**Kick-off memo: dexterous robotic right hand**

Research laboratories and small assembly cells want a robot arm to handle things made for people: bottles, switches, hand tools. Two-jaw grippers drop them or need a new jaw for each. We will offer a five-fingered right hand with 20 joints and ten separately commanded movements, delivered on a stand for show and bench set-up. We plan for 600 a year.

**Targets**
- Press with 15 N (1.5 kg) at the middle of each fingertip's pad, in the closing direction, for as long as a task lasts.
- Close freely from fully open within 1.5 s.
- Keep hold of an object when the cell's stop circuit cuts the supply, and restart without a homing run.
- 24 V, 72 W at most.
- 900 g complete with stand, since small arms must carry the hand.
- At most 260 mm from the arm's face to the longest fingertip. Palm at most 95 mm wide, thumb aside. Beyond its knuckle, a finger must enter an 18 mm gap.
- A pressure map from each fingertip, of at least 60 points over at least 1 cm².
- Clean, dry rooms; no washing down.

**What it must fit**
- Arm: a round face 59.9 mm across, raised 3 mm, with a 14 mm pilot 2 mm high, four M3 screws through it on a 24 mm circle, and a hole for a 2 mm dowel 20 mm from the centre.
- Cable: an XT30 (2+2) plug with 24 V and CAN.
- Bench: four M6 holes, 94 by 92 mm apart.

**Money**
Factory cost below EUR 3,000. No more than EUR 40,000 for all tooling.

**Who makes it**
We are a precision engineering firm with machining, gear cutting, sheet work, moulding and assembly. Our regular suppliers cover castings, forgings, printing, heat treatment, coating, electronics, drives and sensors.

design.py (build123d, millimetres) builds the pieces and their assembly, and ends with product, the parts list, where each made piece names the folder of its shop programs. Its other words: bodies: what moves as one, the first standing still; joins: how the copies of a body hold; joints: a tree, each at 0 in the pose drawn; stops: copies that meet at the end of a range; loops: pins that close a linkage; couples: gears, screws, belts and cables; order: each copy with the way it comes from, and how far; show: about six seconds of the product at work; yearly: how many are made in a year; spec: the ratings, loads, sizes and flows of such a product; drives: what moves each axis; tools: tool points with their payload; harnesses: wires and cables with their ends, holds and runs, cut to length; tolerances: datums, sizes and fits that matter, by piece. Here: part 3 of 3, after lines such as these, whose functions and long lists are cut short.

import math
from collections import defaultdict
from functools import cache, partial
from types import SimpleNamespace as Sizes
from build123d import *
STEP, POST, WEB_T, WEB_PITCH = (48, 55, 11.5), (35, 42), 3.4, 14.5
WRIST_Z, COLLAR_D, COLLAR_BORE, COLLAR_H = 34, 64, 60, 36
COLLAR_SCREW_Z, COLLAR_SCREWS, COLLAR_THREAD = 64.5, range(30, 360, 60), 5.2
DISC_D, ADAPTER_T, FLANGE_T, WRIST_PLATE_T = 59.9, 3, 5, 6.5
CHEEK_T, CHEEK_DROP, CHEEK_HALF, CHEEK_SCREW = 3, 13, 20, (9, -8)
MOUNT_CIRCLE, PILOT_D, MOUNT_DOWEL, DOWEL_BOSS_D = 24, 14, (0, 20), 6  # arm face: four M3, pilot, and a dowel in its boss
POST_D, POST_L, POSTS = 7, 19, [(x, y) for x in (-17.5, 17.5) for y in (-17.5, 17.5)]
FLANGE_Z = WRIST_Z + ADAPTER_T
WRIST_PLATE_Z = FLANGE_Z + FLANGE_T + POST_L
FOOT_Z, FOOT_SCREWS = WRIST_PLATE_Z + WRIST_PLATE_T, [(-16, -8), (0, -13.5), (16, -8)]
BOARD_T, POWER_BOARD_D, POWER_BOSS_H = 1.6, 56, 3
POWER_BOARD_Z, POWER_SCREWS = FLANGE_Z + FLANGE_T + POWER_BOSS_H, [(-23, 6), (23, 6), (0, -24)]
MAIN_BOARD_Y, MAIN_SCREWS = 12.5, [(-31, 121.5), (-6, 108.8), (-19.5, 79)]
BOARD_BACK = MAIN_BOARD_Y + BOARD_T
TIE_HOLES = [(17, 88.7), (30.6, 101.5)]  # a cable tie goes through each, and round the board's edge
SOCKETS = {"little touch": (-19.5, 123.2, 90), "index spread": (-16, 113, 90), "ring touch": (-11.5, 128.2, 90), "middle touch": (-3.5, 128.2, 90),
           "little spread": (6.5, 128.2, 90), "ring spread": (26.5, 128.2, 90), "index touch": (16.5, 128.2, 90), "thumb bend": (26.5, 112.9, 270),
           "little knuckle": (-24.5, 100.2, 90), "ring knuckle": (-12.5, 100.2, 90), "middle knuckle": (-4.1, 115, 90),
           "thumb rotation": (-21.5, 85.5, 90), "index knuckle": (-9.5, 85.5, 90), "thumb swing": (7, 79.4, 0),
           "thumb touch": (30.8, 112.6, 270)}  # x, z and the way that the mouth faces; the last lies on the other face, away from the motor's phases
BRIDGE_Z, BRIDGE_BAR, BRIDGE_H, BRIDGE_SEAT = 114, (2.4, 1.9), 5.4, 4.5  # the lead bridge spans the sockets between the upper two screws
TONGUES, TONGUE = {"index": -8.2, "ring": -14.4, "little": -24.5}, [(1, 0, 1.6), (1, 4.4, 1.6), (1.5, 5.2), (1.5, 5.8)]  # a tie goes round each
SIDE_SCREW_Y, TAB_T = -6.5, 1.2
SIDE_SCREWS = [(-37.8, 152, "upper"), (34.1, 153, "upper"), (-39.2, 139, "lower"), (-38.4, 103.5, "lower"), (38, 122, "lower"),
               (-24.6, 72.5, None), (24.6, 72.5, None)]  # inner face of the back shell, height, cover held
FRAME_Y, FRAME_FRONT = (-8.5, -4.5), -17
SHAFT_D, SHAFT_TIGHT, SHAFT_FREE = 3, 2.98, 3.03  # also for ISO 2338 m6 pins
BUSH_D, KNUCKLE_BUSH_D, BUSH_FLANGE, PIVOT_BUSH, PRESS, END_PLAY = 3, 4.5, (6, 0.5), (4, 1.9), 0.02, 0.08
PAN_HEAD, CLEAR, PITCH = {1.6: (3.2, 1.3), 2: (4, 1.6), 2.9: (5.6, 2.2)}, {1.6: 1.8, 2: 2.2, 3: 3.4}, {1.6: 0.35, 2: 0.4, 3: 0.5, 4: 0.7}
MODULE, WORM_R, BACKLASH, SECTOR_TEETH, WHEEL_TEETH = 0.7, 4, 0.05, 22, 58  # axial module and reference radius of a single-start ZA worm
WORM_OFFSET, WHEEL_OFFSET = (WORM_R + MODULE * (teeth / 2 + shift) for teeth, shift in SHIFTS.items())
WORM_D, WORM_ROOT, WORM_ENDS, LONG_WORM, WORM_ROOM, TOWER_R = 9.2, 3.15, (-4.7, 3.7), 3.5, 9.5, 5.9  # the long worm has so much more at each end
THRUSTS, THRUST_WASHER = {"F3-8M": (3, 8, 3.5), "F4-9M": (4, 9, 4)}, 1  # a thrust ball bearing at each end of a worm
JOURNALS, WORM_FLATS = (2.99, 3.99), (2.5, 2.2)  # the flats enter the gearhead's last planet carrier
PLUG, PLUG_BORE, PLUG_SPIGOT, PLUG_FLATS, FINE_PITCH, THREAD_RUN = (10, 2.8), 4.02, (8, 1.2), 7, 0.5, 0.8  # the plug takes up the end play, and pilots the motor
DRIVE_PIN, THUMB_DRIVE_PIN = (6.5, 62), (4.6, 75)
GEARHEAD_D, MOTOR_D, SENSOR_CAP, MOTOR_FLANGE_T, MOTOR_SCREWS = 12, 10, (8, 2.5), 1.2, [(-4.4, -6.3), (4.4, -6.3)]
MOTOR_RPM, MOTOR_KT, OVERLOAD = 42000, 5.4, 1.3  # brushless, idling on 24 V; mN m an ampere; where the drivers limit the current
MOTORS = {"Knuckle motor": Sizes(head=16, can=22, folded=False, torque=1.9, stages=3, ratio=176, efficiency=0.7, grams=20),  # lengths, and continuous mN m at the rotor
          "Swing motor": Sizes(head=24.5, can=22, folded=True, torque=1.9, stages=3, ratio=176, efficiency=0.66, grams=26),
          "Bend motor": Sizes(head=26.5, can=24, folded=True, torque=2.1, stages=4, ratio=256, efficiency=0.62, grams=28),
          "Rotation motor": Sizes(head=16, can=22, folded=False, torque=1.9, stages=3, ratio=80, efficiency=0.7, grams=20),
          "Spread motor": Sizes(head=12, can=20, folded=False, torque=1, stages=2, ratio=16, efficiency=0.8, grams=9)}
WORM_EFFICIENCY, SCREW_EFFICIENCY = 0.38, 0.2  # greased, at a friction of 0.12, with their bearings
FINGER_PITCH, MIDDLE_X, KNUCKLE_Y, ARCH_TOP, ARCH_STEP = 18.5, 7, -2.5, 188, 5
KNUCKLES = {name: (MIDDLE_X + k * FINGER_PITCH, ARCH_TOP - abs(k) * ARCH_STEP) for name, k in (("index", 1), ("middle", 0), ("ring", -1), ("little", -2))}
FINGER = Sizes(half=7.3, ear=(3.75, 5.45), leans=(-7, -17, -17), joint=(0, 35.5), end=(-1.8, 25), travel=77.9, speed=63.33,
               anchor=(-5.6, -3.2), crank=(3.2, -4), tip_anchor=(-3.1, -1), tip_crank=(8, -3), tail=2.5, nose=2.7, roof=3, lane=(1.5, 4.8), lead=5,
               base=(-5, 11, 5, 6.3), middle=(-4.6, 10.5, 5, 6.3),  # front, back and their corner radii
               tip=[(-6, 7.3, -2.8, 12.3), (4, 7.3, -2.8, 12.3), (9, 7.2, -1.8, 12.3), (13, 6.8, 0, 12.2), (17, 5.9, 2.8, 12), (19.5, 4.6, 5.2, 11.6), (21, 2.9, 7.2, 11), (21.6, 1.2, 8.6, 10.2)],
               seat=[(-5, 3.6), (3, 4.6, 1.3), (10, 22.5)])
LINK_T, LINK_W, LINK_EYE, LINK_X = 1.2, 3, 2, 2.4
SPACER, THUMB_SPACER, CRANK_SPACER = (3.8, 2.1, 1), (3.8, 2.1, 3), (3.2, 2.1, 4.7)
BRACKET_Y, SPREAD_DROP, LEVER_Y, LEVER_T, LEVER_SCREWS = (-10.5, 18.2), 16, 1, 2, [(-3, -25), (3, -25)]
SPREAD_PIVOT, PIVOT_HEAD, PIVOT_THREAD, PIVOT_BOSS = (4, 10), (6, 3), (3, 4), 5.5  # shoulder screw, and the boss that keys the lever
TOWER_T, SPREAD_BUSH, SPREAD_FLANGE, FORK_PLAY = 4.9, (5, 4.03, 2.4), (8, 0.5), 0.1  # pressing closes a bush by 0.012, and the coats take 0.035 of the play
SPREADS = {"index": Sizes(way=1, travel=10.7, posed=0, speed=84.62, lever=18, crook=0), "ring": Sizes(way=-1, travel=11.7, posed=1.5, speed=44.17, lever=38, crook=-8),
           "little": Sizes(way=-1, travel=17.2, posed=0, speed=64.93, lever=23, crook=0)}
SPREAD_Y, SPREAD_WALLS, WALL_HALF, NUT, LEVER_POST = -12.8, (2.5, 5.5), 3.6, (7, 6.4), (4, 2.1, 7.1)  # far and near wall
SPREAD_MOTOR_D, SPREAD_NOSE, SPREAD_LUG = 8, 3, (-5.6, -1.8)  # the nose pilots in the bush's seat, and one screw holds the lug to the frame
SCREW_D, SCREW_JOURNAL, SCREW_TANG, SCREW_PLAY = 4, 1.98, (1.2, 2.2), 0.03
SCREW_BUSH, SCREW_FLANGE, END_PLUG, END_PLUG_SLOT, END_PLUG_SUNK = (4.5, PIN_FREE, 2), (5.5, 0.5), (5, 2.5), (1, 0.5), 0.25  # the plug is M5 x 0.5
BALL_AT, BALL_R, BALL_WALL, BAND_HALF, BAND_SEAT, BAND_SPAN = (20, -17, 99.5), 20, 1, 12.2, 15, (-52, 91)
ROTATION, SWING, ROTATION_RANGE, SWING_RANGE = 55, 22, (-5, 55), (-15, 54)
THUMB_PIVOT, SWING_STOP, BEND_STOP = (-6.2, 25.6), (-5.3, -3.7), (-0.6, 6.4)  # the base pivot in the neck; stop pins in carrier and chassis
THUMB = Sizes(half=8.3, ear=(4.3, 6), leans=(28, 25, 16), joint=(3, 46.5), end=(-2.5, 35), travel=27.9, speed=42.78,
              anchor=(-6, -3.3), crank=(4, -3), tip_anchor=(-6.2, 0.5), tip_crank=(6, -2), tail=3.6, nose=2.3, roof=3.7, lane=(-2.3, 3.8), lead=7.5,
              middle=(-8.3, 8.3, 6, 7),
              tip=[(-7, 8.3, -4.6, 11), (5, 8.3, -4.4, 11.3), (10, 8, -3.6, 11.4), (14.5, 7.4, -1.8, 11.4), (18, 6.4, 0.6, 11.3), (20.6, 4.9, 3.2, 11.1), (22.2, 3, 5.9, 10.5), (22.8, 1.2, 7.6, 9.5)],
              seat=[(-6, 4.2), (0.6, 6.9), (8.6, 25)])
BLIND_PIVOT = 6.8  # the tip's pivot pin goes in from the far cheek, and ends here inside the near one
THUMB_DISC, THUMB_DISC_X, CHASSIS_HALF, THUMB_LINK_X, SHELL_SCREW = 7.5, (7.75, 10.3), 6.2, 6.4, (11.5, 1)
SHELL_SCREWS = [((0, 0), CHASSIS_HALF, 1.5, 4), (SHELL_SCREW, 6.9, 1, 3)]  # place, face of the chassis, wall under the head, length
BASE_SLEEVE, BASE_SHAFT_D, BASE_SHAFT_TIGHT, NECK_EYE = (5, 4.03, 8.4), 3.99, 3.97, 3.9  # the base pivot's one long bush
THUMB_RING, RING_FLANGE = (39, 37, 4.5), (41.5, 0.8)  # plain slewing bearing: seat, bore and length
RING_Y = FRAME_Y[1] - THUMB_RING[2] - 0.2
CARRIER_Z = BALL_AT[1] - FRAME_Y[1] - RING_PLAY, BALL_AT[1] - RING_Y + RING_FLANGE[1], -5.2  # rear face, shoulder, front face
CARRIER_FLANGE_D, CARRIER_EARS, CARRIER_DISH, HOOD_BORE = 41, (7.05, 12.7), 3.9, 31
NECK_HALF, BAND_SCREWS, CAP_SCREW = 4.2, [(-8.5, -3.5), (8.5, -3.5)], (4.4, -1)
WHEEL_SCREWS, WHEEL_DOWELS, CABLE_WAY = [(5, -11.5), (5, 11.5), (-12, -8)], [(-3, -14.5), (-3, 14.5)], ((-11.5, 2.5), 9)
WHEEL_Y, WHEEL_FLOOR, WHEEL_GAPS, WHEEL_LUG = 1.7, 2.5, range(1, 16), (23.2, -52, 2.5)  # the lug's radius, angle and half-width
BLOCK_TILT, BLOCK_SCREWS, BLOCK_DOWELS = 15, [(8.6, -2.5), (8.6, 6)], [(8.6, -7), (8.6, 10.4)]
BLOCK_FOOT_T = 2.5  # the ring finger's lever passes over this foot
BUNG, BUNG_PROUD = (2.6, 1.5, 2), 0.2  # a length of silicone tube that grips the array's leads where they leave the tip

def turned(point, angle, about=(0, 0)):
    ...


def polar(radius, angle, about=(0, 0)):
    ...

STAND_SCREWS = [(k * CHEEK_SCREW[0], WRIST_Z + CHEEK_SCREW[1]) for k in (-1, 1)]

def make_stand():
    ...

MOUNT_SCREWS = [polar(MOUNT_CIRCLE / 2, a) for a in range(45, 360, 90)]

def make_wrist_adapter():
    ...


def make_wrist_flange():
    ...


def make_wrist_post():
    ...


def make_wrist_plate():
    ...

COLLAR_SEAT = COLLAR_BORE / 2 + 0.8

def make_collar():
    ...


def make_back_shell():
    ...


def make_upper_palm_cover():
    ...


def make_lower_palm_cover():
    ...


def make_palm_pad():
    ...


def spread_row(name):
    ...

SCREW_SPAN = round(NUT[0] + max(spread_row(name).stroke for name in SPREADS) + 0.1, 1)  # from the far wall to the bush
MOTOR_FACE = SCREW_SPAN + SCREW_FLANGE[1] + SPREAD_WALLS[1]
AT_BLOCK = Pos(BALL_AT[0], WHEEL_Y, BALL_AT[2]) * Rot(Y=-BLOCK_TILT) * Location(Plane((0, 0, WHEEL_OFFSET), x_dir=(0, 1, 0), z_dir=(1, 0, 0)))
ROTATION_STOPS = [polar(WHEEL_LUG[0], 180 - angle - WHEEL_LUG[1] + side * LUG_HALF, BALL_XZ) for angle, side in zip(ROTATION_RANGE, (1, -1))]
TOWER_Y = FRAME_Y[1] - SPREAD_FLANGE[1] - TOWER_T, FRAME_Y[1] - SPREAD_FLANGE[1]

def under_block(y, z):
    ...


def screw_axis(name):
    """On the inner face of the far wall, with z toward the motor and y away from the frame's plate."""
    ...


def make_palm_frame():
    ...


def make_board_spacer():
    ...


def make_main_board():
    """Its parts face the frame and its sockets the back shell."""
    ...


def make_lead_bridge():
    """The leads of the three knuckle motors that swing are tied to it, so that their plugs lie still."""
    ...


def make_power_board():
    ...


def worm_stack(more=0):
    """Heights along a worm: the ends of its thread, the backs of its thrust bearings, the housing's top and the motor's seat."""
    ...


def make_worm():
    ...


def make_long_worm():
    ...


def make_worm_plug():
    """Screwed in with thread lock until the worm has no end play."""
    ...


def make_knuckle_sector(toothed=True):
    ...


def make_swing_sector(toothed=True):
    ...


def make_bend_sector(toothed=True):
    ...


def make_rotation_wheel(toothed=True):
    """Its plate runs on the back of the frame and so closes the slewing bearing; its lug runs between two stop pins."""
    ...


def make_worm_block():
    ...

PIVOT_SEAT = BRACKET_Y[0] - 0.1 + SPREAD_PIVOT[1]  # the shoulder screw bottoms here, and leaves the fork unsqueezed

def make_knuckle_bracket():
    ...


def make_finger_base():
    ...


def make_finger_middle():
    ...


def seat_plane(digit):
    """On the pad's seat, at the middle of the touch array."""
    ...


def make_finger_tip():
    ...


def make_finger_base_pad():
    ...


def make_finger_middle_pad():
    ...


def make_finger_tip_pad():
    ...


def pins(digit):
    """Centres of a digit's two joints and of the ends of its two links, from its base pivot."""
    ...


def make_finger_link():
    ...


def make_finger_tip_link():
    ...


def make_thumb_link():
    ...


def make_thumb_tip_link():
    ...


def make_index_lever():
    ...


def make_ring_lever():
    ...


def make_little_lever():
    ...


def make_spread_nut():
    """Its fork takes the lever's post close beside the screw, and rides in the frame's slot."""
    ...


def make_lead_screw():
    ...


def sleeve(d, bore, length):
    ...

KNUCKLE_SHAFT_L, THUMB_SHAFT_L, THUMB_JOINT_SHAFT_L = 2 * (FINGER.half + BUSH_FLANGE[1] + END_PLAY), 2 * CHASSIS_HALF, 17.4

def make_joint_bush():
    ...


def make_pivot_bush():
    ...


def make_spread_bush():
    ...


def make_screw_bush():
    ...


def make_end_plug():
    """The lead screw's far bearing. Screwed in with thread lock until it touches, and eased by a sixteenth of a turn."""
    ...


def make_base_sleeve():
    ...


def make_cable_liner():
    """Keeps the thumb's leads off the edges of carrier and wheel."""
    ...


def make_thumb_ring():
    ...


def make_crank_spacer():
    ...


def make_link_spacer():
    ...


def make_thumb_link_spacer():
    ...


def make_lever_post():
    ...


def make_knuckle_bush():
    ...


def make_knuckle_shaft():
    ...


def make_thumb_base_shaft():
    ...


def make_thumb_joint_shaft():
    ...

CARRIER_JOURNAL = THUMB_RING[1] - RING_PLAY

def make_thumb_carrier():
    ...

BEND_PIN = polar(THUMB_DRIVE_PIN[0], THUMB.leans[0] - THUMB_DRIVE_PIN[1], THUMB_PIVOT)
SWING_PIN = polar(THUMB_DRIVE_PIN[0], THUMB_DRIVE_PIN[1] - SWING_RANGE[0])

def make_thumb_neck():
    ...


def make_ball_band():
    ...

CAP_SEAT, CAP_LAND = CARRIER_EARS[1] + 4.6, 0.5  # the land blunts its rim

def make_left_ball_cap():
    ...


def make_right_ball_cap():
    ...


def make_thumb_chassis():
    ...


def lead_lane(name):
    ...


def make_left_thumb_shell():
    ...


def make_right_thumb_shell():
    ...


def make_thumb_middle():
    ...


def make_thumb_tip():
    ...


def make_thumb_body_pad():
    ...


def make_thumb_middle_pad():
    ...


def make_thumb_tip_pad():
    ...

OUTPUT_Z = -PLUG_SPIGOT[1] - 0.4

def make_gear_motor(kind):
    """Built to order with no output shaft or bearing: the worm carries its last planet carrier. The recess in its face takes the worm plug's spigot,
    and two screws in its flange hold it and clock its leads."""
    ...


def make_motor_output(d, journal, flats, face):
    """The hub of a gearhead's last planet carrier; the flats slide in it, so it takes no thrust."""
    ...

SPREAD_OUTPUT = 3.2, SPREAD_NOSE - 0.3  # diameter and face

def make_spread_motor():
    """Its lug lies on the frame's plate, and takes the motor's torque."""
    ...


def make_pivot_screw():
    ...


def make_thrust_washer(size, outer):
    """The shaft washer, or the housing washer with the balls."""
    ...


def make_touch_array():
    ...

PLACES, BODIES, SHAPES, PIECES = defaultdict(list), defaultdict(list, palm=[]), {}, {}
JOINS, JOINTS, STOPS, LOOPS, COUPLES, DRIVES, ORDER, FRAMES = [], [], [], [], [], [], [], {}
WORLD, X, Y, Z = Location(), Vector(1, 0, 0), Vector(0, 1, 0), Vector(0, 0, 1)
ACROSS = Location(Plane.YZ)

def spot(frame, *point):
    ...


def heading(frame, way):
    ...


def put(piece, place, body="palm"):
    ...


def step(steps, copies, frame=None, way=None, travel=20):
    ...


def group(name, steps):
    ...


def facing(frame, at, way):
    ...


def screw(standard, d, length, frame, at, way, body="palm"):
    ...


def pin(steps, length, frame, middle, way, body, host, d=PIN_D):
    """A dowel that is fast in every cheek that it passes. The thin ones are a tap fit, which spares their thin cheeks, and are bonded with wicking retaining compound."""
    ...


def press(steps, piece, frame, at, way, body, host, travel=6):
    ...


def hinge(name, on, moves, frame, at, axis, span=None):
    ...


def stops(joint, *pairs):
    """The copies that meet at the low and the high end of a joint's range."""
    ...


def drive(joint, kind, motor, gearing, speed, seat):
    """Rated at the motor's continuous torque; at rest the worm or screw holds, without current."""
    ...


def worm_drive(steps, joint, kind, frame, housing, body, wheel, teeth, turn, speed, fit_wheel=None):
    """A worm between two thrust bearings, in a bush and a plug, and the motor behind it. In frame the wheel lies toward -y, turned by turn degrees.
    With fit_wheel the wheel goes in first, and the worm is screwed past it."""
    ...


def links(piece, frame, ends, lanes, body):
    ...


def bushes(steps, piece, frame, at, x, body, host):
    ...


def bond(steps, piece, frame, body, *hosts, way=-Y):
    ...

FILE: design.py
def outer_segments(steps, name, digit, frame, anchor_body, base, ranges):
    """The middle and tip segments of a finger or of the thumb, and the two linkages that bend them."""
    thumb, p = digit is THUMB, pins(digit)
    (kind, short), long = ("Thumb", 12) if thumb else ("Finger", 10), 14
    body = {part: f"{name} {part}" for part in ("base", "middle", "tip", "link", "tip link")}
    at_middle, at_tip = frame * Pos(0, *p.joint) * Rot(X=digit.leans[1]), frame * Pos(0, *p.end) * Rot(X=digit.leans[2])
    lanes = (-LINK_T, 0) if thumb else (-LINK_T / 2,)
    for bar in links(kind + " tip link", frame, p.tip_link, lanes, body["tip link"]):
        step(steps, bar, at_middle, -Y, 20)
    step(steps, [put("Thumb link spacer" if thumb else "Link spacer", facing(frame, (side * (0.04 - lanes[0]), *p.tip_link[0]), side * X), body["base"]) for side in (-1, 1)], at_middle, -Y, 10)
    pin(steps, short, frame, (0, *p.tip_link[0]), X, body["base"], base)
    if not thumb:
        step(steps, put("Crank spacer", facing(frame, (-CRANK_SPACER[2] / 2, *p.link[1]), X), body["middle"]), at_middle, Vector(0, 0.45, 0.9).normalized(), 12)
    step(aside := [], middle := put(kind + " middle segment", at_middle, body["middle"]))
    bushes(aside, "Joint bush", at_middle, digit.end, FINGER.ear[1], body["middle"], middle)
    bond(aside, kind + " middle pad", at_middle, body["middle"], middle)
    step(steps, group(name + " middle set", aside), at_middle, Z, 45)
    if thumb:
        for side in (-1, 1):
            pin(steps, 4, frame, (side * (THUMB_DISC_X[1] - 2), *p.link[1]), side * X, body["middle"], middle)
        step(steps, pivot := put("Thumb joint shaft", at_middle * ACROSS, body["middle"]), frame, X, 25)
        JOINS.append([pivot, middle, "press"])
        for side in (-1, 1):
            step(steps, screw("ISO7045", 2, 4, at_middle, (side * THUMB_JOINT_SHAFT_L / 2, 0, 0), side * X, body["middle"]), frame, side * X, 8)
    else:
        for at in (p.joint, p.link[1]):
            pin(steps, long, frame, (0, *at), X, body["middle"], middle)
    step(steps, end := put(kind + " tip segment", at_tip, body["tip"]), at_tip, Z, 15)
    pin(steps, long, frame, (BLIND_PIVOT - long / 2 - 0.1 if thumb else 0, *p.end), -X if thumb else X, body["tip"], end)
    pin(steps, long, frame, (0, *p.tip_link[1]), X, body["tip"], end)
    hinge(name + " middle joint", body["base"], body["middle"], frame, (0, *p.joint), X, (0, ranges[0]))
    hinge(name + " end joint", body["middle"], body["tip"], frame, (0, *p.end), X, (0, ranges[1]))
    for bar, on, closes, ends in (("link", anchor_body, "middle", p.link), ("tip link", body["base"], "tip", p.tip_link)):
        hinge(body[bar], on, body[bar], frame, (0, *ends[0]), X)
        LOOPS.append({"between": [body[bar], body[closes]], "at": spot(frame, 0, *ends[1]), "axis": heading(frame, X)})
    FRAMES[name] = Sizes(root=frame, base=frame * Rot(X=digit.leans[0]), middle=at_middle, tip=at_tip, end=end, kind=kind, digit=digit)


def fingertip(steps, name):
    """The touch array, once its leads are threaded through the digit, and the pad over it."""
    at, body = FRAMES[name], name + " tip"
    at.bung = bond(steps, "Lead bung", at.tip * Pos(*at.digit.lane, at.digit.roof - BUNG_PROUD), body, at.end, way=Z)
    at.array = bond(steps, "Touch array", at.tip * Location(seat_plane(at.digit)), body, at.end, way=Z)
    at.pad = bond(steps, at.kind + " tip pad", at.tip, body, at.end, way=seat_plane(at.digit).z_dir)


def finger_unit(name):
    f, (x, z) = FINGER, KNUCKLES[name]
    spread, base_body = SPREADS.get(name), name + " base"
    frame = Pos(x, KNUCKLE_Y, z - SPREAD_DROP) * Rot(Y=spread.way * spread.posed if spread else 0) * Pos(Z=SPREAD_DROP)
    body, at_base = name + " bracket" if spread else "palm", frame * Rot(X=f.leans[0])
    step(steps := [], bracket := put("Knuckle bracket", frame, body))
    if spread:
        step(steps, put(name.capitalize() + " lever", frame * Pos(Y=LEVER_Y + LEVER_T) * Rot(X=90), body), frame, -Z, 20)
        step(steps, [screw("ISO10642", 2, 4, frame, (u, LEVER_Y + LEVER_T - 0.1, v), Y, body) for u, v in LEVER_SCREWS], frame, Y, 8)
    wheel = put("Knuckle sector", frame * ACROSS, base_body)
    worm_drive(steps, name + " knuckle", "Knuckle motor", frame * Pos(Y=WORM_OFFSET), bracket, body, wheel, SECTOR_TEETH, 0, f.speed)
    steps.append({"put": [wheel], "path": [heading(frame, Vector(0, -1.5, 0.4)), heading(frame, Vector(0, -8, 20))]})
    step(steps, links("Finger link", frame, pins(f).link, (LINK_X, -LINK_X - LINK_T), name + " link"), frame, Vector(0, -1, 1).normalized(), 20)
    anchor = pin(steps, 10, frame, (0, *f.anchor), X, body, bracket)
    step(aside := [], base := put("Finger base segment", at_base, base_body))
    bushes(aside, "Knuckle bush", at_base, (0, 0), f.half, base_body, base)
    bushes(aside, "Joint bush", at_base, f.joint, f.ear[1], base_body, base)
    bond(aside, "Finger base pad", at_base, base_body, base)
    step(steps, group(name + " base set", aside), at_base, Z, 45)
    step(steps, pivot := put("Knuckle shaft", frame * ACROSS, body), frame, X, 22)
    JOINS.append([pivot, bracket, "press"])
    JOINS.append([pin(steps, 14, frame, (0, *polar(*DRIVE_PIN)), X, base_body, base), wheel, "glue"])
    for side in (-1, 1):
        step(steps, screw("ISO7045", 2, 4, frame, (side * KNUCKLE_SHAFT_L / 2, 0, 0), side * X, body), frame, side * X, 8)
    if spread:
        hinge(name + " spread", "palm", body, frame, (0, 0, -SPREAD_DROP), spread.way * Y, (-spread.posed, spread.travel - spread.posed))
    if name == "ring":  # the little finger makes way for it
        JOINTS[-1]["after"] = {"little spread": SPREADS["little"].travel}
    hinge(name + " knuckle", body, base_body, frame, (0, 0, 0), X, (0, f.travel))
    stops(name + " knuckle", (wheel, anchor), (wheel, anchor))
    outer_segments(steps, name, f, frame, body, base, (103, 36.5))
    fingertip(steps, name)
    ORDER.append({"put": [group(name + " finger", steps)], "path": [[0, 0, 10], [0, 45, 0]] if name == "ring" else [[0, 0, 70]]})
    step(ORDER, put("Pivot screw, thread lock", facing(frame, (0, PIVOT_SEAT, -SPREAD_DROP), -Y), body), WORLD, -Y, 18)
    if not spread:
        step(ORDER, [screw("ISO7045", 2, 6, WORLD, (x + u, FRAME_Y[0], z + v), -Y) for u, v in LEVER_SCREWS], WORLD, -Y, 10)
    FRAMES[name].bracket = bracket


def spread_drive(name):
    """The lead screw gives its thrust to a flanged bush at one end and to a screwed plug at the other, which sets its end play."""
    row, spread, frame = spread_row(name), SPREADS[name], screw_axis(name)
    slide, rotor, at_nut, seat = name + " nut", name + " lead screw", Pos(row.x + row.way * row.start, SPREAD_Y, row.z), frame * Pos(Z=MOTOR_FACE) * Rot(X=180)
    root, bracket, post = FRAMES[name].root, name + " bracket", Vector(spread.crook, LEVER_Y - LEVER_POST[2], -SPREAD_DROP - spread.lever)
    step(ORDER, put("Lever post", facing(root, post, Y), bracket), WORLD, -Y, 20)
    step(ORDER, screw("ISO7045", 2, 10, root, post, -Y, bracket), WORLD, -Y, 20)
    step(ORDER, nut := put("Spread nut", at_nut, slide), WORLD, -Y, 20)
    step(ORDER, spindle := put("Lead screw", frame, rotor), frame, -Z, 26)
    step(ORDER, plug := put("End plug", frame * Pos(Z=-END_PLUG_SUNK) * Rot(X=180)), frame, -Z, 8)
    JOINS.append([plug, PALM_FRAME, "glue"])  # thread lock
    step(ORDER, motor := [put("Spread motor", seat), put("Spread motor output", seat, rotor)], frame, Z, 5)
    step(ORDER, screw("ISO4762", 1.6, 4, seat, (SPREAD_LUG[0], FRAME_Y[0] - SPREAD_Y - MOTOR_FLANGE_T, SPREAD_LUG[1]), -Y), WORLD, -Y, 12)
    JOINTS.append({"name": slide, "type": "slide", "on": "palm", "moves": slide, "at": spot(at_nut), "axis": [row.way, 0, 0], "range": [-row.start, row.stroke - row.start]})
    stops(name + " spread", (nut, PALM_FRAME))
    hinge(rotor, "palm", rotor, seat, (0, 0, 0), Z)
    LOOPS.append({"type": "slot", "between": [slide, bracket], "at": spot(root, *post + Y), "axis": [0, 1, 0], "along": [0, 0, 1]})
    COUPLES.append({"follows": rotor, "drive": slide, "ratio": 360 / PITCH[SCREW_D], "between": [spindle, nut]})
    drive(name + " spread", "Spread motor", motor, math.tau * spread.lever / PITCH[SCREW_D] * SCREW_EFFICIENCY, spread.speed, seat)


def frame_pin(x, z):
    return pin(ORDER, 6, WORLD, (x, FRAME_Y[1], z), Y, "palm", PALM_FRAME)


ORDER.append({"put": [PALM_FRAME := put("Palm frame", WORLD)]})
press(ORDER, "Thumb ring", WORLD, (BALL_AT[0], RING_Y, BALL_AT[2]), -Y, "palm", PALM_FRAME)
for finger in SPREADS:
    press(ORDER, "Screw bush", screw_axis(finger), (0, 0, SCREW_SPAN + SCREW_FLANGE[1]), -Z, "palm", PALM_FRAME)
STOP_PINS = [frame_pin(*at) for at in ROTATION_STOPS]
for x, z in KNUCKLES.values():
    for y, way in zip(TOWER_Y, (-Y, Y)):
        press(ORDER, "Spread bush", WORLD, (x, y, z - SPREAD_DROP), way, "palm", PALM_FRAME)

# Thumb: carrier, neck, then the three segments
AT_CARRIER = Pos(*BALL_AT) * Rot(Y=ROTATION) * Location(Plane((0, 0, 0), x_dir=-X, z_dir=-Y))
AT_NECK = AT_CARRIER * Rot(Y=-SWING)
AT_THUMB = AT_NECK * Pos(0, *THUMB_PIVOT)
AT_CHASSIS = AT_THUMB * Rot(X=THUMB.leans[0])
hinge("thumb rotation", "palm", "thumb carrier", WORLD, BALL_AT, Y, [a - ROTATION for a in ROTATION_RANGE])
hinge("thumb swing", "thumb carrier", "thumb neck", AT_CARRIER, (0, 0, 0), -Y, [a - SWING for a in SWING_RANGE])
hinge("thumb bend", "thumb neck", "thumb base", AT_THUMB, (0, 0, 0), X, (0, THUMB.travel))

step(thumb_steps := [], NECK := put("Thumb neck", AT_NECK, "thumb neck"))
step(thumb_steps, SWING_WHEEL := put("Swing sector", AT_NECK * Rot(Z=-90) * ACROSS * Rot(Z=-SWING_RANGE[0]), "thumb neck"), AT_NECK, -Z, 20)
pin(thumb_steps, 12, AT_NECK, (SWING_PIN[0], 0, SWING_PIN[1]), Y, "thumb neck", NECK)
step(thumb_steps, BAND := put("Ball band", AT_NECK, "thumb neck"), AT_NECK, Z, 35)
step(thumb_steps, [screw("ISO7045", 1.6, 4, AT_NECK, (*at, BAND_SEAT + 1.2), Z, "thumb neck") for at in BAND_SCREWS], AT_NECK, Z, 8)
step(thumb_steps, BEND_WHEEL := put("Bend sector", AT_CHASSIS * Rot(Y=180) * ACROSS, "thumb neck"), AT_NECK, Z, 20)
JOINS.append([press(thumb_steps, "Base sleeve", AT_NECK, (NECK_HALF, *THUMB_PIVOT), X, "thumb neck", NECK, travel=12), BEND_WHEEL, "press"])
pin(thumb_steps, 8, AT_NECK, (0, *BEND_PIN), X, "thumb neck", NECK)
step(chassis_steps := [], CHASSIS := put("Thumb chassis", AT_CHASSIS, "thumb base"))
bushes(chassis_steps, "Pivot bush", AT_CHASSIS, THUMB.joint, CHASSIS_HALF, "thumb base", CHASSIS)
worm_drive(chassis_steps, "thumb bend", "Bend motor", AT_CHASSIS * Pos(Y=WORM_OFFSET) * Rot(Y=180), CHASSIS, "thumb base", BEND_WHEEL, SECTOR_TEETH, 0, THUMB.speed)
step(thumb_steps, group("thumb chassis set", chassis_steps), AT_CHASSIS, Y, 20)
step(thumb_steps, BASE_SHAFT := put("Thumb base shaft", AT_THUMB * ACROSS, "thumb base"), AT_THUMB, X, 20)
JOINS.append([BASE_SHAFT, CHASSIS, "press"])
stops("thumb bend", *[(BEND_WHEEL, pin(thumb_steps, 12, AT_CHASSIS, (0, *BEND_STOP), X, "thumb base", CHASSIS))] * 2)
pin(thumb_steps, 16, AT_THUMB, (0, *THUMB.anchor), X, "thumb neck", NECK)
for side, lane in ((1, THUMB_LINK_X), (-1, -THUMB_LINK_X - LINK_T)):
    step(thumb_steps, links("Thumb link", AT_THUMB, pins(THUMB).link, [lane], "thumb link"), AT_THUMB, side * X, 10)
outer_segments(thumb_steps, "thumb", THUMB, AT_THUMB, "thumb neck", CHASSIS, (39, 38.5))


def hang_thumb(steps):
    steps.append({"put": [group("thumb", thumb_steps)], "path": [heading(AT_CARRIER, Vector(*move)) for move in ((-2.7, 0, 6), (-3, 0, 28))]})
    pin(steps, 25, AT_CARRIER, (0, 0, 0), -Y, "thumb neck", NECK, d=SHAFT_D)
    stops("thumb swing", *[(SWING_WHEEL, pin(steps, 20, AT_CARRIER, (SWING_STOP[0], 0, SWING_STOP[1]), -Y, "thumb carrier", CARRIER))] * 2)


step(carrier_steps := [], CARRIER := put("Thumb carrier", AT_CARRIER, "thumb carrier"))
bushes(carrier_steps, "Pivot bush", AT_CARRIER * Rot(Z=90), (0, 0), CARRIER_EARS[1], "thumb carrier", CARRIER)
press(carrier_steps, "Cable liner", AT_CARRIER, (*CABLE_WAY[0], CARRIER_Z[2]), Z, "thumb carrier", CARRIER, travel=22)
for at in WHEEL_DOWELS:
    pin(carrier_steps, 6, AT_CARRIER, (*at, CARRIER_Z[0]), -Z, "thumb carrier", CARRIER)
worm_drive(carrier_steps, "thumb swing", "Swing motor", AT_CARRIER * Rot(Z=-90) * Pos(Y=WORM_OFFSET), CARRIER, "thumb carrier", SWING_WHEEL, SECTOR_TEETH, SWING - SWING_RANGE[0], 63.21, hang_thumb)
step(ORDER, group("carrier set", carrier_steps), WORLD, -Y, 50)
step(ORDER, WHEEL := put("Rotation worm wheel", AT_CARRIER * Pos(Z=BALL_AT[1] - WHEEL_Y) * Rot(X=180), "thumb carrier"), WORLD, Y, 40)
step(ORDER, [screw("ISO4762", 2, 8, AT_CARRIER, (*at, CARRIER_Z[0] - WHEEL_FLOOR), -Z, "thumb carrier") for at in WHEEL_SCREWS], WORLD, Y, 15)
stops("thumb rotation", *[(WHEEL, stop) for stop in STOP_PINS])
step(block_steps := [], BLOCK := put("Worm block", AT_BLOCK))
worm_drive(block_steps, "thumb rotation", "Rotation motor", AT_BLOCK, BLOCK, "palm", WHEEL, WHEEL_TEETH, ROTATION + BLOCK_TILT - 90, 50.9)
ORDER.append({"put": [group("rotation drive", block_steps)], "path": [heading(AT_BLOCK, 2.2 * Y), [0, 35, 0]]})
for at in BLOCK_DOWELS:
    frame_pin(*under_block(*at))
step(ORDER, [screw("ISO4762", 2, 6, AT_BLOCK, (FRAME_Y[1] - WHEEL_Y + BLOCK_FOOT_T, *at), X) for at in BLOCK_SCREWS], WORLD, Y, 18)
fingertip(ORDER, "thumb")
for frame in (AT_CARRIER, AT_CARRIER * Rot(Z=180)):
    for side in ("Left", "Right"):
        ORDER.append({"put": [put(side + " ball cap", frame, "thumb carrier")], "path": [heading(frame, 2.5 * Y), heading(frame, Vector(0, 5, 14))]})
    step(ORDER, [screw("ISO7045", 1.6, 8, frame, (side * CAP_SCREW[0], CAP_SEAT, CAP_SCREW[1]), Y, "thumb carrier") for side in (-1, 1)], frame, Y, 12)

# Fingers and their spread drives
for finger in ("index", "little", "ring", "middle"):
    finger_unit(finger)
for finger in SPREADS:
    spread_drive(finger)

# Wrist, boards and covers
step(wrist_steps := [], put("Wrist plate", Pos(Z=WRIST_PLATE_Z)))
step(wrist_steps, [put("Wrist post", Pos(*at, FLANGE_Z + FLANGE_T)) for at in POSTS], WORLD, -Z)
step(wrist_steps, [screw("ISO10642", 3, 12, WORLD, (*at, FOOT_Z - 0.1), Z) for at in POSTS], WORLD, Z)
step(ORDER, group("wrist", wrist_steps), WORLD, -Z)
step(ORDER, [screw("ISO4762", 3, 12, WORLD, (*at, WRIST_PLATE_Z), -Z) for at in FOOT_SCREWS], WORLD, -Z, 35)
step(flange_steps := [], FLANGE := put("Wrist flange", Pos(Z=FLANGE_Z)))
pin(flange_steps, 6, WORLD, (*MOUNT_DOWEL, FLANGE_Z + 1), -Z, "palm", FLANGE)
step(flange_steps, put("Power board", Pos(Z=POWER_BOARD_Z)), WORLD, Z)
step(flange_steps, [screw("ISO7045", 2, 6, WORLD, (*at, POWER_BOARD_Z + BOARD_T), Z) for at in POWER_SCREWS], WORLD, Z)
step(ORDER, group("flange set", flange_steps), WORLD, -Z, 30)
step(ORDER, [screw("ISO10642", 3, 12, WORLD, (*at, FLANGE_Z + 0.1), -Z) for at in POSTS], WORLD, -Z)
step(ORDER, [put("Board spacer", facing(WORLD, (x, FRAME_Y[1], z), Y)) for x, z in MAIN_SCREWS], WORLD, Y)
step(ORDER, [screw("ISO7045", 2, 10, WORLD, (x, FRAME_Y[0], z), -Y) for x, z in MAIN_SCREWS], WORLD, -Y, 12)
for piece in ("Main board", "Lead bridge"):
    step(ORDER, put(piece, Pos(Y=BOARD_BACK) * Rot(X=90)), WORLD, Y, 30)
BOARD_SCREWS = [screw("ISO7045", 2, 10 if high else 6, WORLD, (x, BOARD_BACK + high, z), Y) for (x, z), high in zip(MAIN_SCREWS, (BRIDGE_SEAT, BRIDGE_SEAT, 0))]
step(ORDER, BOARD_SCREWS, WORLD, Y)
ORDER.append({"put": [LOWER_COVER := put("Lower palm cover", WORLD)], "path": [[0, -9, 0], *[heading(AT_CHASSIS, Vector(0, *leg)) for leg in ((5, 15), (0, 80), (6, 35))]]})
step(ORDER, UPPER_COVER := put("Upper palm cover", WORLD), WORLD, -Y)
step(ORDER, put("Back shell", WORLD), WORLD, Y, 50)
for side in (-1, 1):
    step(ORDER, [screw("ISO7045", 2, 6 if cover else 4, WORLD, (x + side * 1.2, SIDE_SCREW_Y, z), side * X) for x, z, cover in SIDE_SCREWS if x * side > 0], WORLD, side * X, 14)
    step(ORDER, put(("Left" if side > 0 else "Right") + " thumb shell", AT_CHASSIS, "thumb base"), AT_CHASSIS, side * X, 12)
    step(ORDER, [screw("ISO7045", 1.6, length, AT_CHASSIS, (side * (face + wall), *at), side * X, "thumb base") for at, face, wall, length in SHELL_SCREWS], AT_CHASSIS, side * X, 8)
# These two pads cross seams: their glue is a transfer adhesive that peels off for service
bond(ORDER, "Thumb base pad", AT_CHASSIS, "thumb base", "Left thumb shell-1", "Right thumb shell-1")
bond(ORDER, "Palm pad", WORLD, "palm", LOWER_COVER, UPPER_COVER)
step(ORDER, put("Collar", Pos(Z=WRIST_Z)), WORLD, -Z, 40)
for angle in COLLAR_SCREWS:
    step(ORDER, screw("ISO7045", 1.6, 4, Rot(Z=angle), (COLLAR_SEAT, 0, COLLAR_SCREW_Z), X), Rot(Z=angle), X, 8)
step(ORDER, put("Wrist adapter", Pos(Z=WRIST_Z)), WORLD, -Z)
step(ORDER, [screw("ISO10642", 3, 8, WORLD, (*at, WRIST_Z + 0.1), -Z) for at in MOUNT_SCREWS], WORLD, -Z)
step(ORDER, put("Stand", WORLD), WORLD, -Z)
for side in (-1, 1):
    step(ORDER, [screw("TAPPING", 2.9, 9.5, WORLD, (side * (POST[0] / 2 + CHEEK_T), *at), side * X) for at in STAND_SCREWS], WORLD, side * X)

SATIN, RUBBER = "#b9b6b2 aluminium", "#33332f rubber"
for material, finish, makers in (
    ("ABS", "black plastic", {"Stand": make_stand}),
    ("aluminium 6061-T6", SATIN, {"Wrist adapter": make_wrist_adapter, "Wrist flange": make_wrist_flange, "Wrist plate": make_wrist_plate, "Collar": make_collar, "Lead bridge": make_lead_bridge,
                                  "Back shell": make_back_shell, "Upper palm cover": make_upper_palm_cover, "Lower palm cover": make_lower_palm_cover,
                                  "Ball band": make_ball_band, "Left ball cap": make_left_ball_cap, "Right ball cap": make_right_ball_cap,
                                  "Left thumb shell": make_left_thumb_shell, "Right thumb shell": make_right_thumb_shell}),
    ("aluminium 7075-T6", SATIN, {"Knuckle bracket": make_knuckle_bracket, "Finger base segment": make_finger_base,
                                  "Finger middle segment": make_finger_middle, "Finger tip segment": make_finger_tip,
                                  "Thumb neck": make_thumb_neck, "Thumb chassis": make_thumb_chassis, "Thumb middle segment": make_thumb_middle,
                                  "Thumb tip segment": make_thumb_tip, "Worm block": make_worm_block, "Wrist post": make_wrist_post}),
    ("aluminium 7075-T6", "#77736c aluminium", {"Palm frame": make_palm_frame, "Thumb carrier": make_thumb_carrier}),  # hard anodised: bronze runs on them
    ("rubber NBR", RUBBER, {"Palm pad": make_palm_pad, "Finger base pad": make_finger_base_pad, "Finger middle pad": make_finger_middle_pad,
                            "Finger tip pad": make_finger_tip_pad, "Thumb base pad": make_thumb_body_pad, "Thumb middle pad": make_thumb_middle_pad,
                            "Thumb tip pad": make_thumb_tip_pad}),
    ("case-hardening steel 16MnCr5", "steel", {"Worm": make_worm, "Long worm": make_long_worm, "Thumb base shaft": make_thumb_base_shaft}),
    ("alloy steel 42CrMo4", "steel", {"Knuckle shaft": make_knuckle_shaft, "Thumb joint shaft": make_thumb_joint_shaft,
                                      "Lever post": make_lever_post, "Lead screw": make_lead_screw}),
    ("brass C360", "brass", {"Spread nut": make_spread_nut, "Board spacer": make_board_spacer}),
    ("bronze CuAl10", "#c9a55c bronze", {"Knuckle sector": make_knuckle_sector, "Swing sector": make_swing_sector, "Bend sector": make_bend_sector,
                                         "Rotation worm wheel": make_rotation_wheel}),
    ("acetal (POM)", "black plastic", {"Link spacer": make_link_spacer, "Thumb link spacer": make_thumb_link_spacer, "Crank spacer": make_crank_spacer, "Cable liner": make_cable_liner}),
    ("phosphor bronze", "bronze", {"Joint bush": make_joint_bush, "Knuckle bush": make_knuckle_bush, "Pivot bush": make_pivot_bush, "Spread bush": make_spread_bush,
                                   "Screw bush": make_screw_bush, "End plug": make_end_plug, "Base sleeve": make_base_sleeve, "Thumb ring": make_thumb_ring,
                                   "Worm plug": make_worm_plug}),
    ("stainless spring steel 301", "blackened steel", {"Finger link": make_finger_link, "Finger tip link": make_finger_tip_link, "Thumb link": make_thumb_link,
                                                       "Thumb tip link": make_thumb_tip_link}),
    ("stainless steel 304", "blackened steel", {"Index lever": make_index_lever, "Ring lever": make_ring_lever, "Little lever": make_little_lever}),
    ("FR4", "green", {"Main board": make_main_board, "Power board": make_power_board}),
):
    SHAPES |= makers
    PIECES |= {piece: {"folder": piece.lower().replace(" ", "_"), "material": material, "finish": finish} for piece in makers}


def thread(d, pitch, z0, z1, frame=WORLD, male=True):
    return [{"male": male, "d": d, "pitch": pitch, "from": spot(frame, 0, 0, z0), "to": spot(frame, 0, 0, z1)}]


PIECES["Worm plug"]["threads"] = thread(PLUG[0], FINE_PITCH, 0.2, PLUG[1])
PIECES["Lead screw"]["threads"] = thread(SCREW_D, PITCH[SCREW_D], 0, SCREW_SPAN)
PIECES["End plug"]["threads"] = thread(END_PLUG[0], FINE_PITCH, 0, END_PLUG[1])
PIECES["Palm frame"]["threads"] = [thread(END_PLUG[0], FINE_PITCH, -SPREAD_WALLS[0], 0, screw_axis(finger), male=False)[0] for finger in SPREADS]
PIECES["Spread nut"]["threads"] = thread(SCREW_D, PITCH[SCREW_D], -NUT[0] / 2, NUT[0] / 2, ACROSS, male=False)
for piece, frame, more in (("Knuckle bracket", Pos(Y=WORM_OFFSET), 0), ("Thumb carrier", Pos(X=WORM_OFFSET), 0), ("Thumb chassis", Pos(Y=WORM_OFFSET) * Rot(Y=180), 0), ("Worm block", WORLD, LONG_WORM)):
    PIECES[piece]["threads"] = thread(PLUG[0], FINE_PITCH, worm_stack(more).seat, worm_stack(more).floor + THREAD_RUN, frame, male=False)


def bought(piece, sold_as, maker, **words):
    PIECES[piece], SHAPES[piece] = {"bought": sold_as, "material": "steel", "finish": "steel"} | words, maker

for kind, m in MOTORS.items():
    small = kind == "Spread motor"
    sold_as = (f"brushless planetary gear motor {SPREAD_MOTOR_D if small else GEARHEAD_D} mm with open-drain Hall sensors, 24 V, {m.torque / MOTOR_KT:.2f} A, {m.torque} mN m, "
               f"{MOTOR_RPM} rpm idle, {m.ratio}:1 in {m.stages} stages" + ", folded" * m.folded)
    if small:
        bought(kind, sold_as, make_spread_motor, grams=m.grams)
        bought(kind + " output", sold_as, partial(make_motor_output, SPREAD_OUTPUT[0], SCREW_JOURNAL, SCREW_TANG, SPREAD_OUTPUT[1]), grams=0.1)
    else:
        bought(kind, sold_as, partial(make_gear_motor, kind), grams=m.grams)
        bought(kind + " output", sold_as, partial(make_motor_output, 6, JOURNALS[1], WORM_FLATS, OUTPUT_Z), grams=0.3)
for kind, size in THRUSTS.items():
    for washer in ("shaft", "housing"):
        bought(f"Bearing {kind} {washer} washer", f"thrust ball bearing {kind} " + " x ".join(map(str, size)), partial(make_thrust_washer, size, washer == "housing"))
bought("Pivot screw, thread lock", "precision shoulder screw 4 x 10, shoulder f9, M3 x 4, hardened", make_pivot_screw, threads=thread(PIVOT_THREAD[0], PITCH[3], 0, -PIVOT_THREAD[1]))
PIECES["Touch array"] = {"bought": "piezoresistive touch sensor array 6 x 12, 9.6 x 14.4, 3.3 V, I2C", "material": "plastic", "finish": "#c8862a plastic", "grams": 0.3}
SHAPES["Touch array"] = make_touch_array
bought("Lead bung", "silicone tube 2.6 x 1.5, cut 2 long", partial(sleeve, *BUNG), material="silicone", finish=RUBBER)


def fit(at, size):
    return {"at": list(at), "size": size, "ra": 0.8}


def pressed(bush_sizes, size):
    return fit(((bush_sizes[0] + PRESS) / 2, 0, 1), size)


ON_JOURNAL = [-CARRIER_JOURNAL / 2, 0, CARRIER_Z[0] + 3]


def copies(piece):
    return [place * SHAPES[piece]() for place in PLACES[piece]]


# 24 V, 3 A at most: XT30 (2+2) inlet, 4 A fuse and reverse switch on the power board, then the board link to the main board.
# 3.3 V, 0.3 A: converter U3 on the main board, for the controller and the CAN transceiver. Switches U6 and U7 pass it on to the
# Hall sensors and to the touch arrays; each limits at 0.25 A, so a chafed lead neither overheats nor stops the controller.
# The motor on socket Jn has driver U(10+n), whose shunt limits it to its peak current; by its Hall sensors controller U1 commutates it and counts its turns.
# U1 also reads each current and the palm's temperature, and keeps the sum of the currents under 3 A.
# Each touch array has a channel of its own on I2C switch U4, which U1 can reset; no touch lead is bundled with a motor's.
# Worms and screws lock themselves, so there is no brake. The stop button of the arm's cell cuts the 24 V ahead of the inlet;
# U1 senses that, runs on for 40 ms from a capacitor, and saves the ten counts in FRAM U5, on a bus of its own. They are zeroed once, gently, on the end stops.
# The touch leads and the bend motor's come with their plugs on. Their bare ends are threaded while each digit is built,
# and soldered to the array before its pad is bonded. Every lead that moves is held at both ends, and sleeved where it could chafe.
HARNESSES, BOARD_ON = [], BOARD_SCREWS[-1]
MOTOR_WIRES, TOUCH_WIRES = ["red", "white", "brown", "black", "orange", "yellow", "green", "blue"], ["black-red", "black", "black-white", "black-blue"]
LINK_NETS, LEAD_Y = ["+24V", "+24V", "GND", "GND", "CAN_H", "CAN_L"], BOARD_BACK + 1.6


def socket_number(name):
    return list(SOCKETS).index(name) + 1


def socket_nets(name):
    k = socket_number(name)
    touch = ["+3V3_TOUCH", "GND", f"T{k}_SDA", f"T{k}_SCL"]
    return touch if name.endswith("touch") else [*(f"M{k}_OUT{i}" for i in "123"), "GND", "+3V3_HALL", *(f"M{k}_H{i}" for i in "123")]


def rated_amps(name):
    return round(MOTORS[FRAMES[name].kind].torque / MOTOR_KT, 2)


def lead(unit, frame, at, out):
    return {"on": unit, "by": "lead", "at": spot(frame, *at), "out": heading(frame, Vector(out).normalized()), "pitch": 0.2}


def motor_lead(name, at, out, **how):
    return {"motor": lead(FRAMES[name].motor, FRAMES[name].tail, at, out) | how}


def array_lead(name):
    at = FRAMES[name]
    return {"array": lead(at.array, at.tip, (*at.digit.lane, at.digit.roof - BUNG_PROUD + BUNG[2] + at.digit.lead - 0.1), -Z) | {"by": "solder"}}


def hold(frame, at, way=-Z, **how):
    return how | {"at": spot(frame, *at), "along": heading(frame, way)}


def bung(name):
    at = FRAMES[name]
    return {"bung": hold(at.tip, (*at.digit.lane, at.digit.roof - BUNG_PROUD + BUNG[2] / 2), by=at.bung)}


def on_can(name, angle, height, way=-Z):
    return {"can": hold(FRAMES[name].tail, (*polar(MOTOR_D / 2 + 1.2, angle), height), way, tie=FRAMES[name].motor)}


def on_board(x, y, z, way, piece="Main board"):
    return {"rest": hold(WORLD, (x, y, z), way, tie=piece + "-1", after=BOARD_ON)}


def sleeved(*via):
    return {"via": list(via), "cover": "sleeve"}


def harness(name, ends, runs, holds=None):
    end, colours = ("array", TOUCH_WIRES) if "array" in ends else ("motor", MOTOR_WIRES)
    wires = [[net, f"board.{k}", f"{end}.{k}", f"AWG32 PTFE flex {colour}", rated_amps(name) if "OUT" in net else 0.01] for k, (net, colour) in enumerate(zip(socket_nets(name), colours), 1)]
    plug = {"board": "Main board-1", "ref": f"J{socket_number(name)}", "keyed": "by length and a numbered flag", "after": BOARD_ON}
    threaded = ends[end]["on"] if end == "array" else FRAMES["thumb"].array if name == "thumb bend" else BOARD_ON
    HARNESSES.append({"name": name.capitalize(), "after": threaded, "ends": ends | {"board": plug}, "holds": holds or {}, "runs": runs, "wires": wires})


for finger, side, anchor, drop, lengths, way in (("index", -1, 103, 7, (116, 32), []), ("middle", -1, 135, 7, (113, 35), [[-1.5, 18.5, 144]]),
                                                 ("ring", -1, 135, 1, (107, 36), []), ("little", 1, 50, 2, (108, 35), [])):
    at = FRAMES[finger]
    inside = [*(spot(at.middle, FINGER.lane[0], y, z) for y, z in ((3.5, 16), (3.4, 2), (1.2, -1.9))), spot(at.base, 1, -0.2, 28), spot(at.base, side * 2, 5, 15)]
    loop = [spot(at.root, side * 3.6, y, z) for y, z in ((13, 10), (23.5, 9.5), (27.5, 2), (21, -6))]
    harness(finger + " touch", array_lead(finger), [["array", FINGER.lead, "bung"], sleeved("bung", lengths[0], *inside, *loop, "anchor"), ["anchor", lengths[1], *way, "board"]],
            bung(finger) | {"anchor": hold(at.root, (*polar(GEARHEAD_D / 2 + 1.1, anchor, (0, WORM_OFFSET)), -SPREAD_DROP - drop), tie=FRAMES[finger + " knuckle"].motor)})

OVER_SOCKETS = BOARD_BACK + BRIDGE_H + 1.2
for finger, angle, lengths, way, on in (("index", 125, (8, 50, 29), [(17, 134), (5, 130), (-6, 126)], [[-9.5, 20, 100]]),
                                        ("ring", 85, (8, 33, 13.5), [(-7.5, 135), (-11, 126)], []), ("little", 75, (8, 28, 13), [(-29, 129)], [])):
    name, tongue = finger + " knuckle", (TONGUES[finger], OVER_SOCKETS)
    harness(name, motor_lead(name, (*polar(MOTOR_D / 2, angle), 19), (*polar(1, angle), -1.5)),
            [["motor", lengths[0], "can", lengths[1], *([x, OVER_SOCKETS, z] for x, z in way), "rest", lengths[2], [*tongue, BRIDGE_Z - 1], *on, "board"]],
            on_can(name, angle, 11.5) | on_board(*tongue, BRIDGE_Z + 4, -Z, "Lead bridge"))
harness("middle knuckle", motor_lead("middle knuckle", (*polar(MOTOR_D / 2, 100), 19), (*polar(1, 100), -1.5)),
        [{"via": ["motor", 0, [4, 16.2, 144], [1.5, 18.3, 135], [-1.5, 18.4, 127], "board"], "dressed": True}])
for name, way in (("index spread", [[-31, -14.7, 147.5], [-36, -14.9, 146.2], [-37.8, -12.6, 145.7], [-37.8, -3, 145], [-37.7, 6, 138], [-35.8, 14, 131], [-28, 18.2, 126], [-19, 18.4, 125]]),
                  ("ring spread", [[35, -9, 129], [34.6, -2, 131], [33.6, 8, 135.5], [31.5, 15.5, 139]]),
                  ("little spread", [[28, -11.5, 139.5], [32, -5, 139.8], [32.6, 10, 142], [27, 19, 144], [12, 18.5, 142]])):
    harness(name, motor_lead(name, (0, 0, 0), -Z), [{"via": ["motor", 0, *way, "board"], "dressed": True}])
harness("thumb rotation", motor_lead("thumb rotation", (0, SENSOR_CAP[0] / 2, 1.3), Y),
        [{"via": ["motor", 0, [-35, 5, 98], [-33.6, 13, 95], [-30, 17.5, 94.5], [-24, 17.5, 95], "board"], "dressed": True}])
harness("thumb swing", motor_lead("thumb swing", (*polar(MOTOR_D / 2, 300), 3), (*polar(1, 300), 2.5)),
        [["motor", 6.2, "can", 22, [19, 16, 95], "rest", 14, "board"]], on_can("thumb swing", 300, 9, Z) | on_board(19.3, LEAD_Y - 0.4, TIE_HOLES[0][1], -Z))


def through_thumb(lane):
    """From the shell's rib down the side of the neck, and through the carrier's liner."""
    way = turned((0, 1.6 * lane), 0, CABLE_WAY[0])
    beside = [spot(AT_CHASSIS, -7.6, 5.7 + 1.4 * lane, z) for z in (0, -5)]
    return [*beside, spot(AT_NECK, -8, 3.8 + 1.5 * lane, 16), spot(AT_CARRIER, *way, 1), spot(AT_CARRIER, *way, -14)]


def under_rib(name):
    return {"rib": hold(AT_CHASSIS * lead_lane(name), (), by="Right thumb shell-1", after="Right thumb shell-1")}


at, EAR_Z = FRAMES["thumb"], TIE_HOLES[1][1]
harness("thumb bend", motor_lead("thumb bend", (*polar(MOTOR_D / 2, 135), 9), (*polar(1, 170), -1.5), by="solder"),
        [sleeved("motor", 15, "rib"), sleeved("rib", 88, *through_thumb(-1), [25, 8, 86], [27, 16, 91], "rest"), ["rest", 6.8, "board"]],
        under_rib("thumb bend") | on_board(27.7, LEAD_Y - 0.2, EAR_Z, Z))
harness("thumb touch", array_lead("thumb"),
        [["array", THUMB.lead, "bung"], sleeved("bung", 85, spot(at.middle, THUMB.lane[0], 1, 20), *(spot(AT_CHASSIS, *p) for p in ((-2.7, 7, 51), (-4.6, 9.5, 45), (-6.4, 10.5, 40), (-7, 7, 25))), "rib"),
         sleeved("rib", 84, *through_thumb(1), [28, 5, 87], [32, 11, 92], "rest"), ["rest", 7, "board"]],
        bung("thumb") | under_rib("thumb touch") | on_board(33.3, MAIN_BOARD_Y - 1.2, EAR_Z, Z))
HARNESSES.append({"name": "Board link", "after": "@flange set", "ends": {"power": {"board": "Power board-1", "ref": "J2"}, "main": {"board": "Main board-1", "ref": f"J{len(SOCKETS) + 1}", "after": BOARD_ON}},
                  "runs": [["power", 27, "main"]],
                  "wires": [[net, f"power.{k}", f"main.{k}", "AWG26 silicone " + colour, 0.1 if "CAN" in net else 1.5]
                            for k, (net, colour) in enumerate(zip(LINK_NETS, ("red", "red", "black", "black", "yellow", "green")), 1)]})

if __name__ == "__main__":
    assembly = Compound(children=[
        *copies("Palm frame"),  # Palm frame
        *copies("Thumb ring"),  # Thumb ring
        *copies("Screw bush"),  # Screw bush
        *copies("Dowel 2x6, retaining compound"),  # Dowel 2x6, retaining compound
        *copies("Spread bush"),  # Spread bush
        *copies("Thumb neck"),  # Thumb neck
        *copies("Swing sector"),  # Swing sector
        *copies("Dowel 2x12, retaining compound"),  # Dowel 2x12, retaining compound
        *copies("Ball band"),  # Ball band
        *copies("Pan screw M1.6x4, thread lock"),  # Pan screw M1.6x4, thread lock
        *copies("Bend sector"),  # Bend sector
        *copies("Base sleeve"),  # Base sleeve
        *copies("Dowel 2x8, retaining compound"),  # Dowel 2x8, retaining compound
        *copies("Thumb chassis"),  # Thumb chassis
        *copies("Pivot bush"),  # Pivot bush
        *copies("Worm"),  # Worm
        *copies("Bearing F3-8M shaft washer"),  # Bearing F3-8M shaft washer
        *copies("Bearing F3-8M housing washer"),  # Bearing F3-8M housing washer
        *copies("Bearing F4-9M shaft washer"),  # Bearing F4-9M shaft washer
        *copies("Bearing F4-9M housing washer"),  # Bearing F4-9M housing washer
        *copies("Worm plug"),  # Worm plug
        *copies("Bend motor"),  # Bend motor
        *copies("Bend motor output"),  # Bend motor output
        *copies("Cap screw M1.6x4, thread lock"),  # Cap screw M1.6x4, thread lock
        *copies("Thumb base shaft"),  # Thumb base shaft
        *copies("Dowel 2x16, retaining compound"),  # Dowel 2x16, retaining compound
        *copies("Thumb link"),  # Thumb link
        *copies("Thumb tip link"),  # Thumb tip link
        *copies("Link spacer"),  # Link spacer
        *copies("Thumb link spacer"),  # Thumb link spacer
        *copies("Thumb middle segment"),  # Thumb middle segment
        *copies("Joint bush"),  # Joint bush
        *copies("Thumb middle pad"),  # Thumb middle pad
        *copies("Dowel 2x4, retaining compound"),  # Dowel 2x4, retaining compound
        *copies("Thumb joint shaft"),  # Thumb joint shaft
        *copies("Pan screw M2x4, thread lock"),  # Pan screw M2x4, thread lock
        *copies("Thumb tip segment"),  # Thumb tip segment
        *copies("Thumb carrier"),  # Thumb carrier
        *copies("Cable liner"),  # Cable liner
        *copies("Dowel 3x25"),  # Dowel 3x25
        *copies("Dowel 2x20, retaining compound"),  # Dowel 2x20, retaining compound
        *copies("Swing motor"),  # Swing motor
        *copies("Swing motor output"),  # Swing motor output
        *copies("Rotation worm wheel"),  # Rotation worm wheel
        *copies("Cap screw M2x8, thread lock"),  # Cap screw M2x8, thread lock
        *copies("Worm block"),  # Worm block
        *copies("Long worm"),  # Long worm
        *copies("Rotation motor"),  # Rotation motor
        *copies("Rotation motor output"),  # Rotation motor output
        *copies("Cap screw M2x6, thread lock"),  # Cap screw M2x6, thread lock
        *copies("Lead bung"),  # Lead bung
        *copies("Touch array"),  # Touch array
        *copies("Thumb tip pad"),  # Thumb tip pad
        *copies("Left ball cap"),  # Left ball cap
        *copies("Right ball cap"),  # Right ball cap
        *copies("Pan screw M1.6x8, thread lock"),  # Pan screw M1.6x8, thread lock
        *copies("Knuckle bracket"),  # Knuckle bracket
        *copies("Index lever"),  # Index lever
        *copies("Countersunk screw M2x4, thread lock"),  # Countersunk screw M2x4, thread lock
        *copies("Knuckle sector"),  # Knuckle sector
        *copies("Knuckle motor"),  # Knuckle motor
        *copies("Knuckle motor output"),  # Knuckle motor output
        *copies("Finger link"),  # Finger link
        *copies("Dowel 2x10, retaining compound"),  # Dowel 2x10, retaining compound
        *copies("Finger base segment"),  # Finger base segment
        *copies("Knuckle bush"),  # Knuckle bush
        *copies("Finger base pad"),  # Finger base pad
        *copies("Knuckle shaft"),  # Knuckle shaft
        *copies("Dowel 2x14, retaining compound"),  # Dowel 2x14, retaining compound
        *copies("Finger tip link"),  # Finger tip link
        *copies("Crank spacer"),  # Crank spacer
        *copies("Finger middle segment"),  # Finger middle segment
        *copies("Finger middle pad"),  # Finger middle pad
        *copies("Finger tip segment"),  # Finger tip segment
        *copies("Finger tip pad"),  # Finger tip pad
        *copies("Pivot screw, thread lock"),  # Pivot screw, thread lock
        *copies("Little lever"),  # Little lever
        *copies("Ring lever"),  # Ring lever
        *copies("Pan screw M2x6, thread lock"),  # Pan screw M2x6, thread lock
        *copies("Lever post"),  # Lever post
        *copies("Pan screw M2x10, thread lock"),  # Pan screw M2x10, thread lock
        *copies("Spread nut"),  # Spread nut
        *copies("Lead screw"),  # Lead screw
        *copies("End plug"),  # End plug
        *copies("Spread motor"),  # Spread motor
        *copies("Spread motor output"),  # Spread motor output
        *copies("Wrist plate"),  # Wrist plate
        *copies("Wrist post"),  # Wrist post
        *copies("Countersunk screw M3x12, thread lock"),  # Countersunk screw M3x12, thread lock
        *copies("Cap screw M3x12, thread lock"),  # Cap screw M3x12, thread lock
        *copies("Wrist flange"),  # Wrist flange
        *copies("Power board"),  # Power board
        *copies("Board spacer"),  # Board spacer
        *copies("Main board"),  # Main board
        *copies("Lead bridge"),  # Lead bridge
        *copies("Lower palm cover"),  # Lower palm cover
        *copies("Upper palm cover"),  # Upper palm cover
        *copies("Back shell"),  # Back shell
        *copies("Right thumb shell"),  # Right thumb shell
        *copies("Pan screw M1.6x3, thread lock"),  # Pan screw M1.6x3, thread lock
        *copies("Left thumb shell"),  # Left thumb shell
        *copies("Thumb base pad"),  # Thumb base pad
        *copies("Palm pad"),  # Palm pad
        *copies("Collar"),  # Collar
        *copies("Wrist adapter"),  # Wrist adapter
        *copies("Countersunk screw M3x8, thread lock"),  # Countersunk screw M3x8, thread lock
        *copies("Stand"),  # Stand
        *copies("Stand screw 2.9x9.5"),  # Stand screw 2.9x9.5
    ])

product = {
    "name": "Dexterous robotic hand",
    "yearly": 600,
    "pieces": PIECES,
    "bodies": dict(BODIES),
    "joins": JOINS,
    "joints": JOINTS,
    "stops": STOPS,
    "loops": LOOPS,
    "couples": COUPLES,
    "drives": DRIVES,
    "tools": [{"on": FRAMES[name].pad, "at": spot(FRAMES[name].tip, 0, 0, 13), "payload_kg": 1.5} for name in (*KNUCKLES, "thumb")],  # 15 N at each tip
    "harnesses": HARNESSES,
    "tolerances": {  # before anodising and pressing
        "Thumb carrier": {"general": "ISO 2768-fH", "datums": [[0, -17, CARRIER_Z[0]], ON_JOURNAL], "features": [fit(ON_JOURNAL, "h8")]},
        "Thumb ring": {"general": "ISO 2768-fH", "features": [fit((THUMB_RING[1] / 2, 0, 2), "H8"), pressed(THUMB_RING, [0, 0.016])]},
        "Palm frame": {"general": "ISO 2768-fH", "features": [fit((BALL_AT[0], RING_Y + 2, BALL_AT[2] + THUMB_RING[0] / 2), "H6")]},
        "Spread bush": {"features": [pressed(SPREAD_BUSH, "js6")]},
        "Base sleeve": {"features": [pressed(BASE_SLEEVE, "js6")]},
    },
    "order": ORDER,
    "show": [
        {"move": {name + " spread": spread.travel - spread.posed for name, spread in SPREADS.items()} | {"thumb rotation": -ROTATION, "thumb swing": 28}, "seconds": 1.2},
        {"move": {name + " spread": 0 for name in SPREADS} | {"thumb swing": -14}, "seconds": 0.8},
        {"move": {"index knuckle": 38, "thumb bend": 20}, "seconds": 0.9},
        {"move": {"index knuckle": 20, "thumb bend": 0, "thumb swing": 25}, "seconds": 0.7},
        {"move": {name + " knuckle": 76 for name in KNUCKLES} | {"thumb bend": 24}, "seconds": 1.2},
        {"move": {name + " knuckle": 0 for name in KNUCKLES} | {"thumb bend": 0, "thumb swing": 0, "thumb rotation": 0}, "seconds": 1.2},
    ],
    "spec": {"grams": 900, "volts": 24, "watts": 72},
}
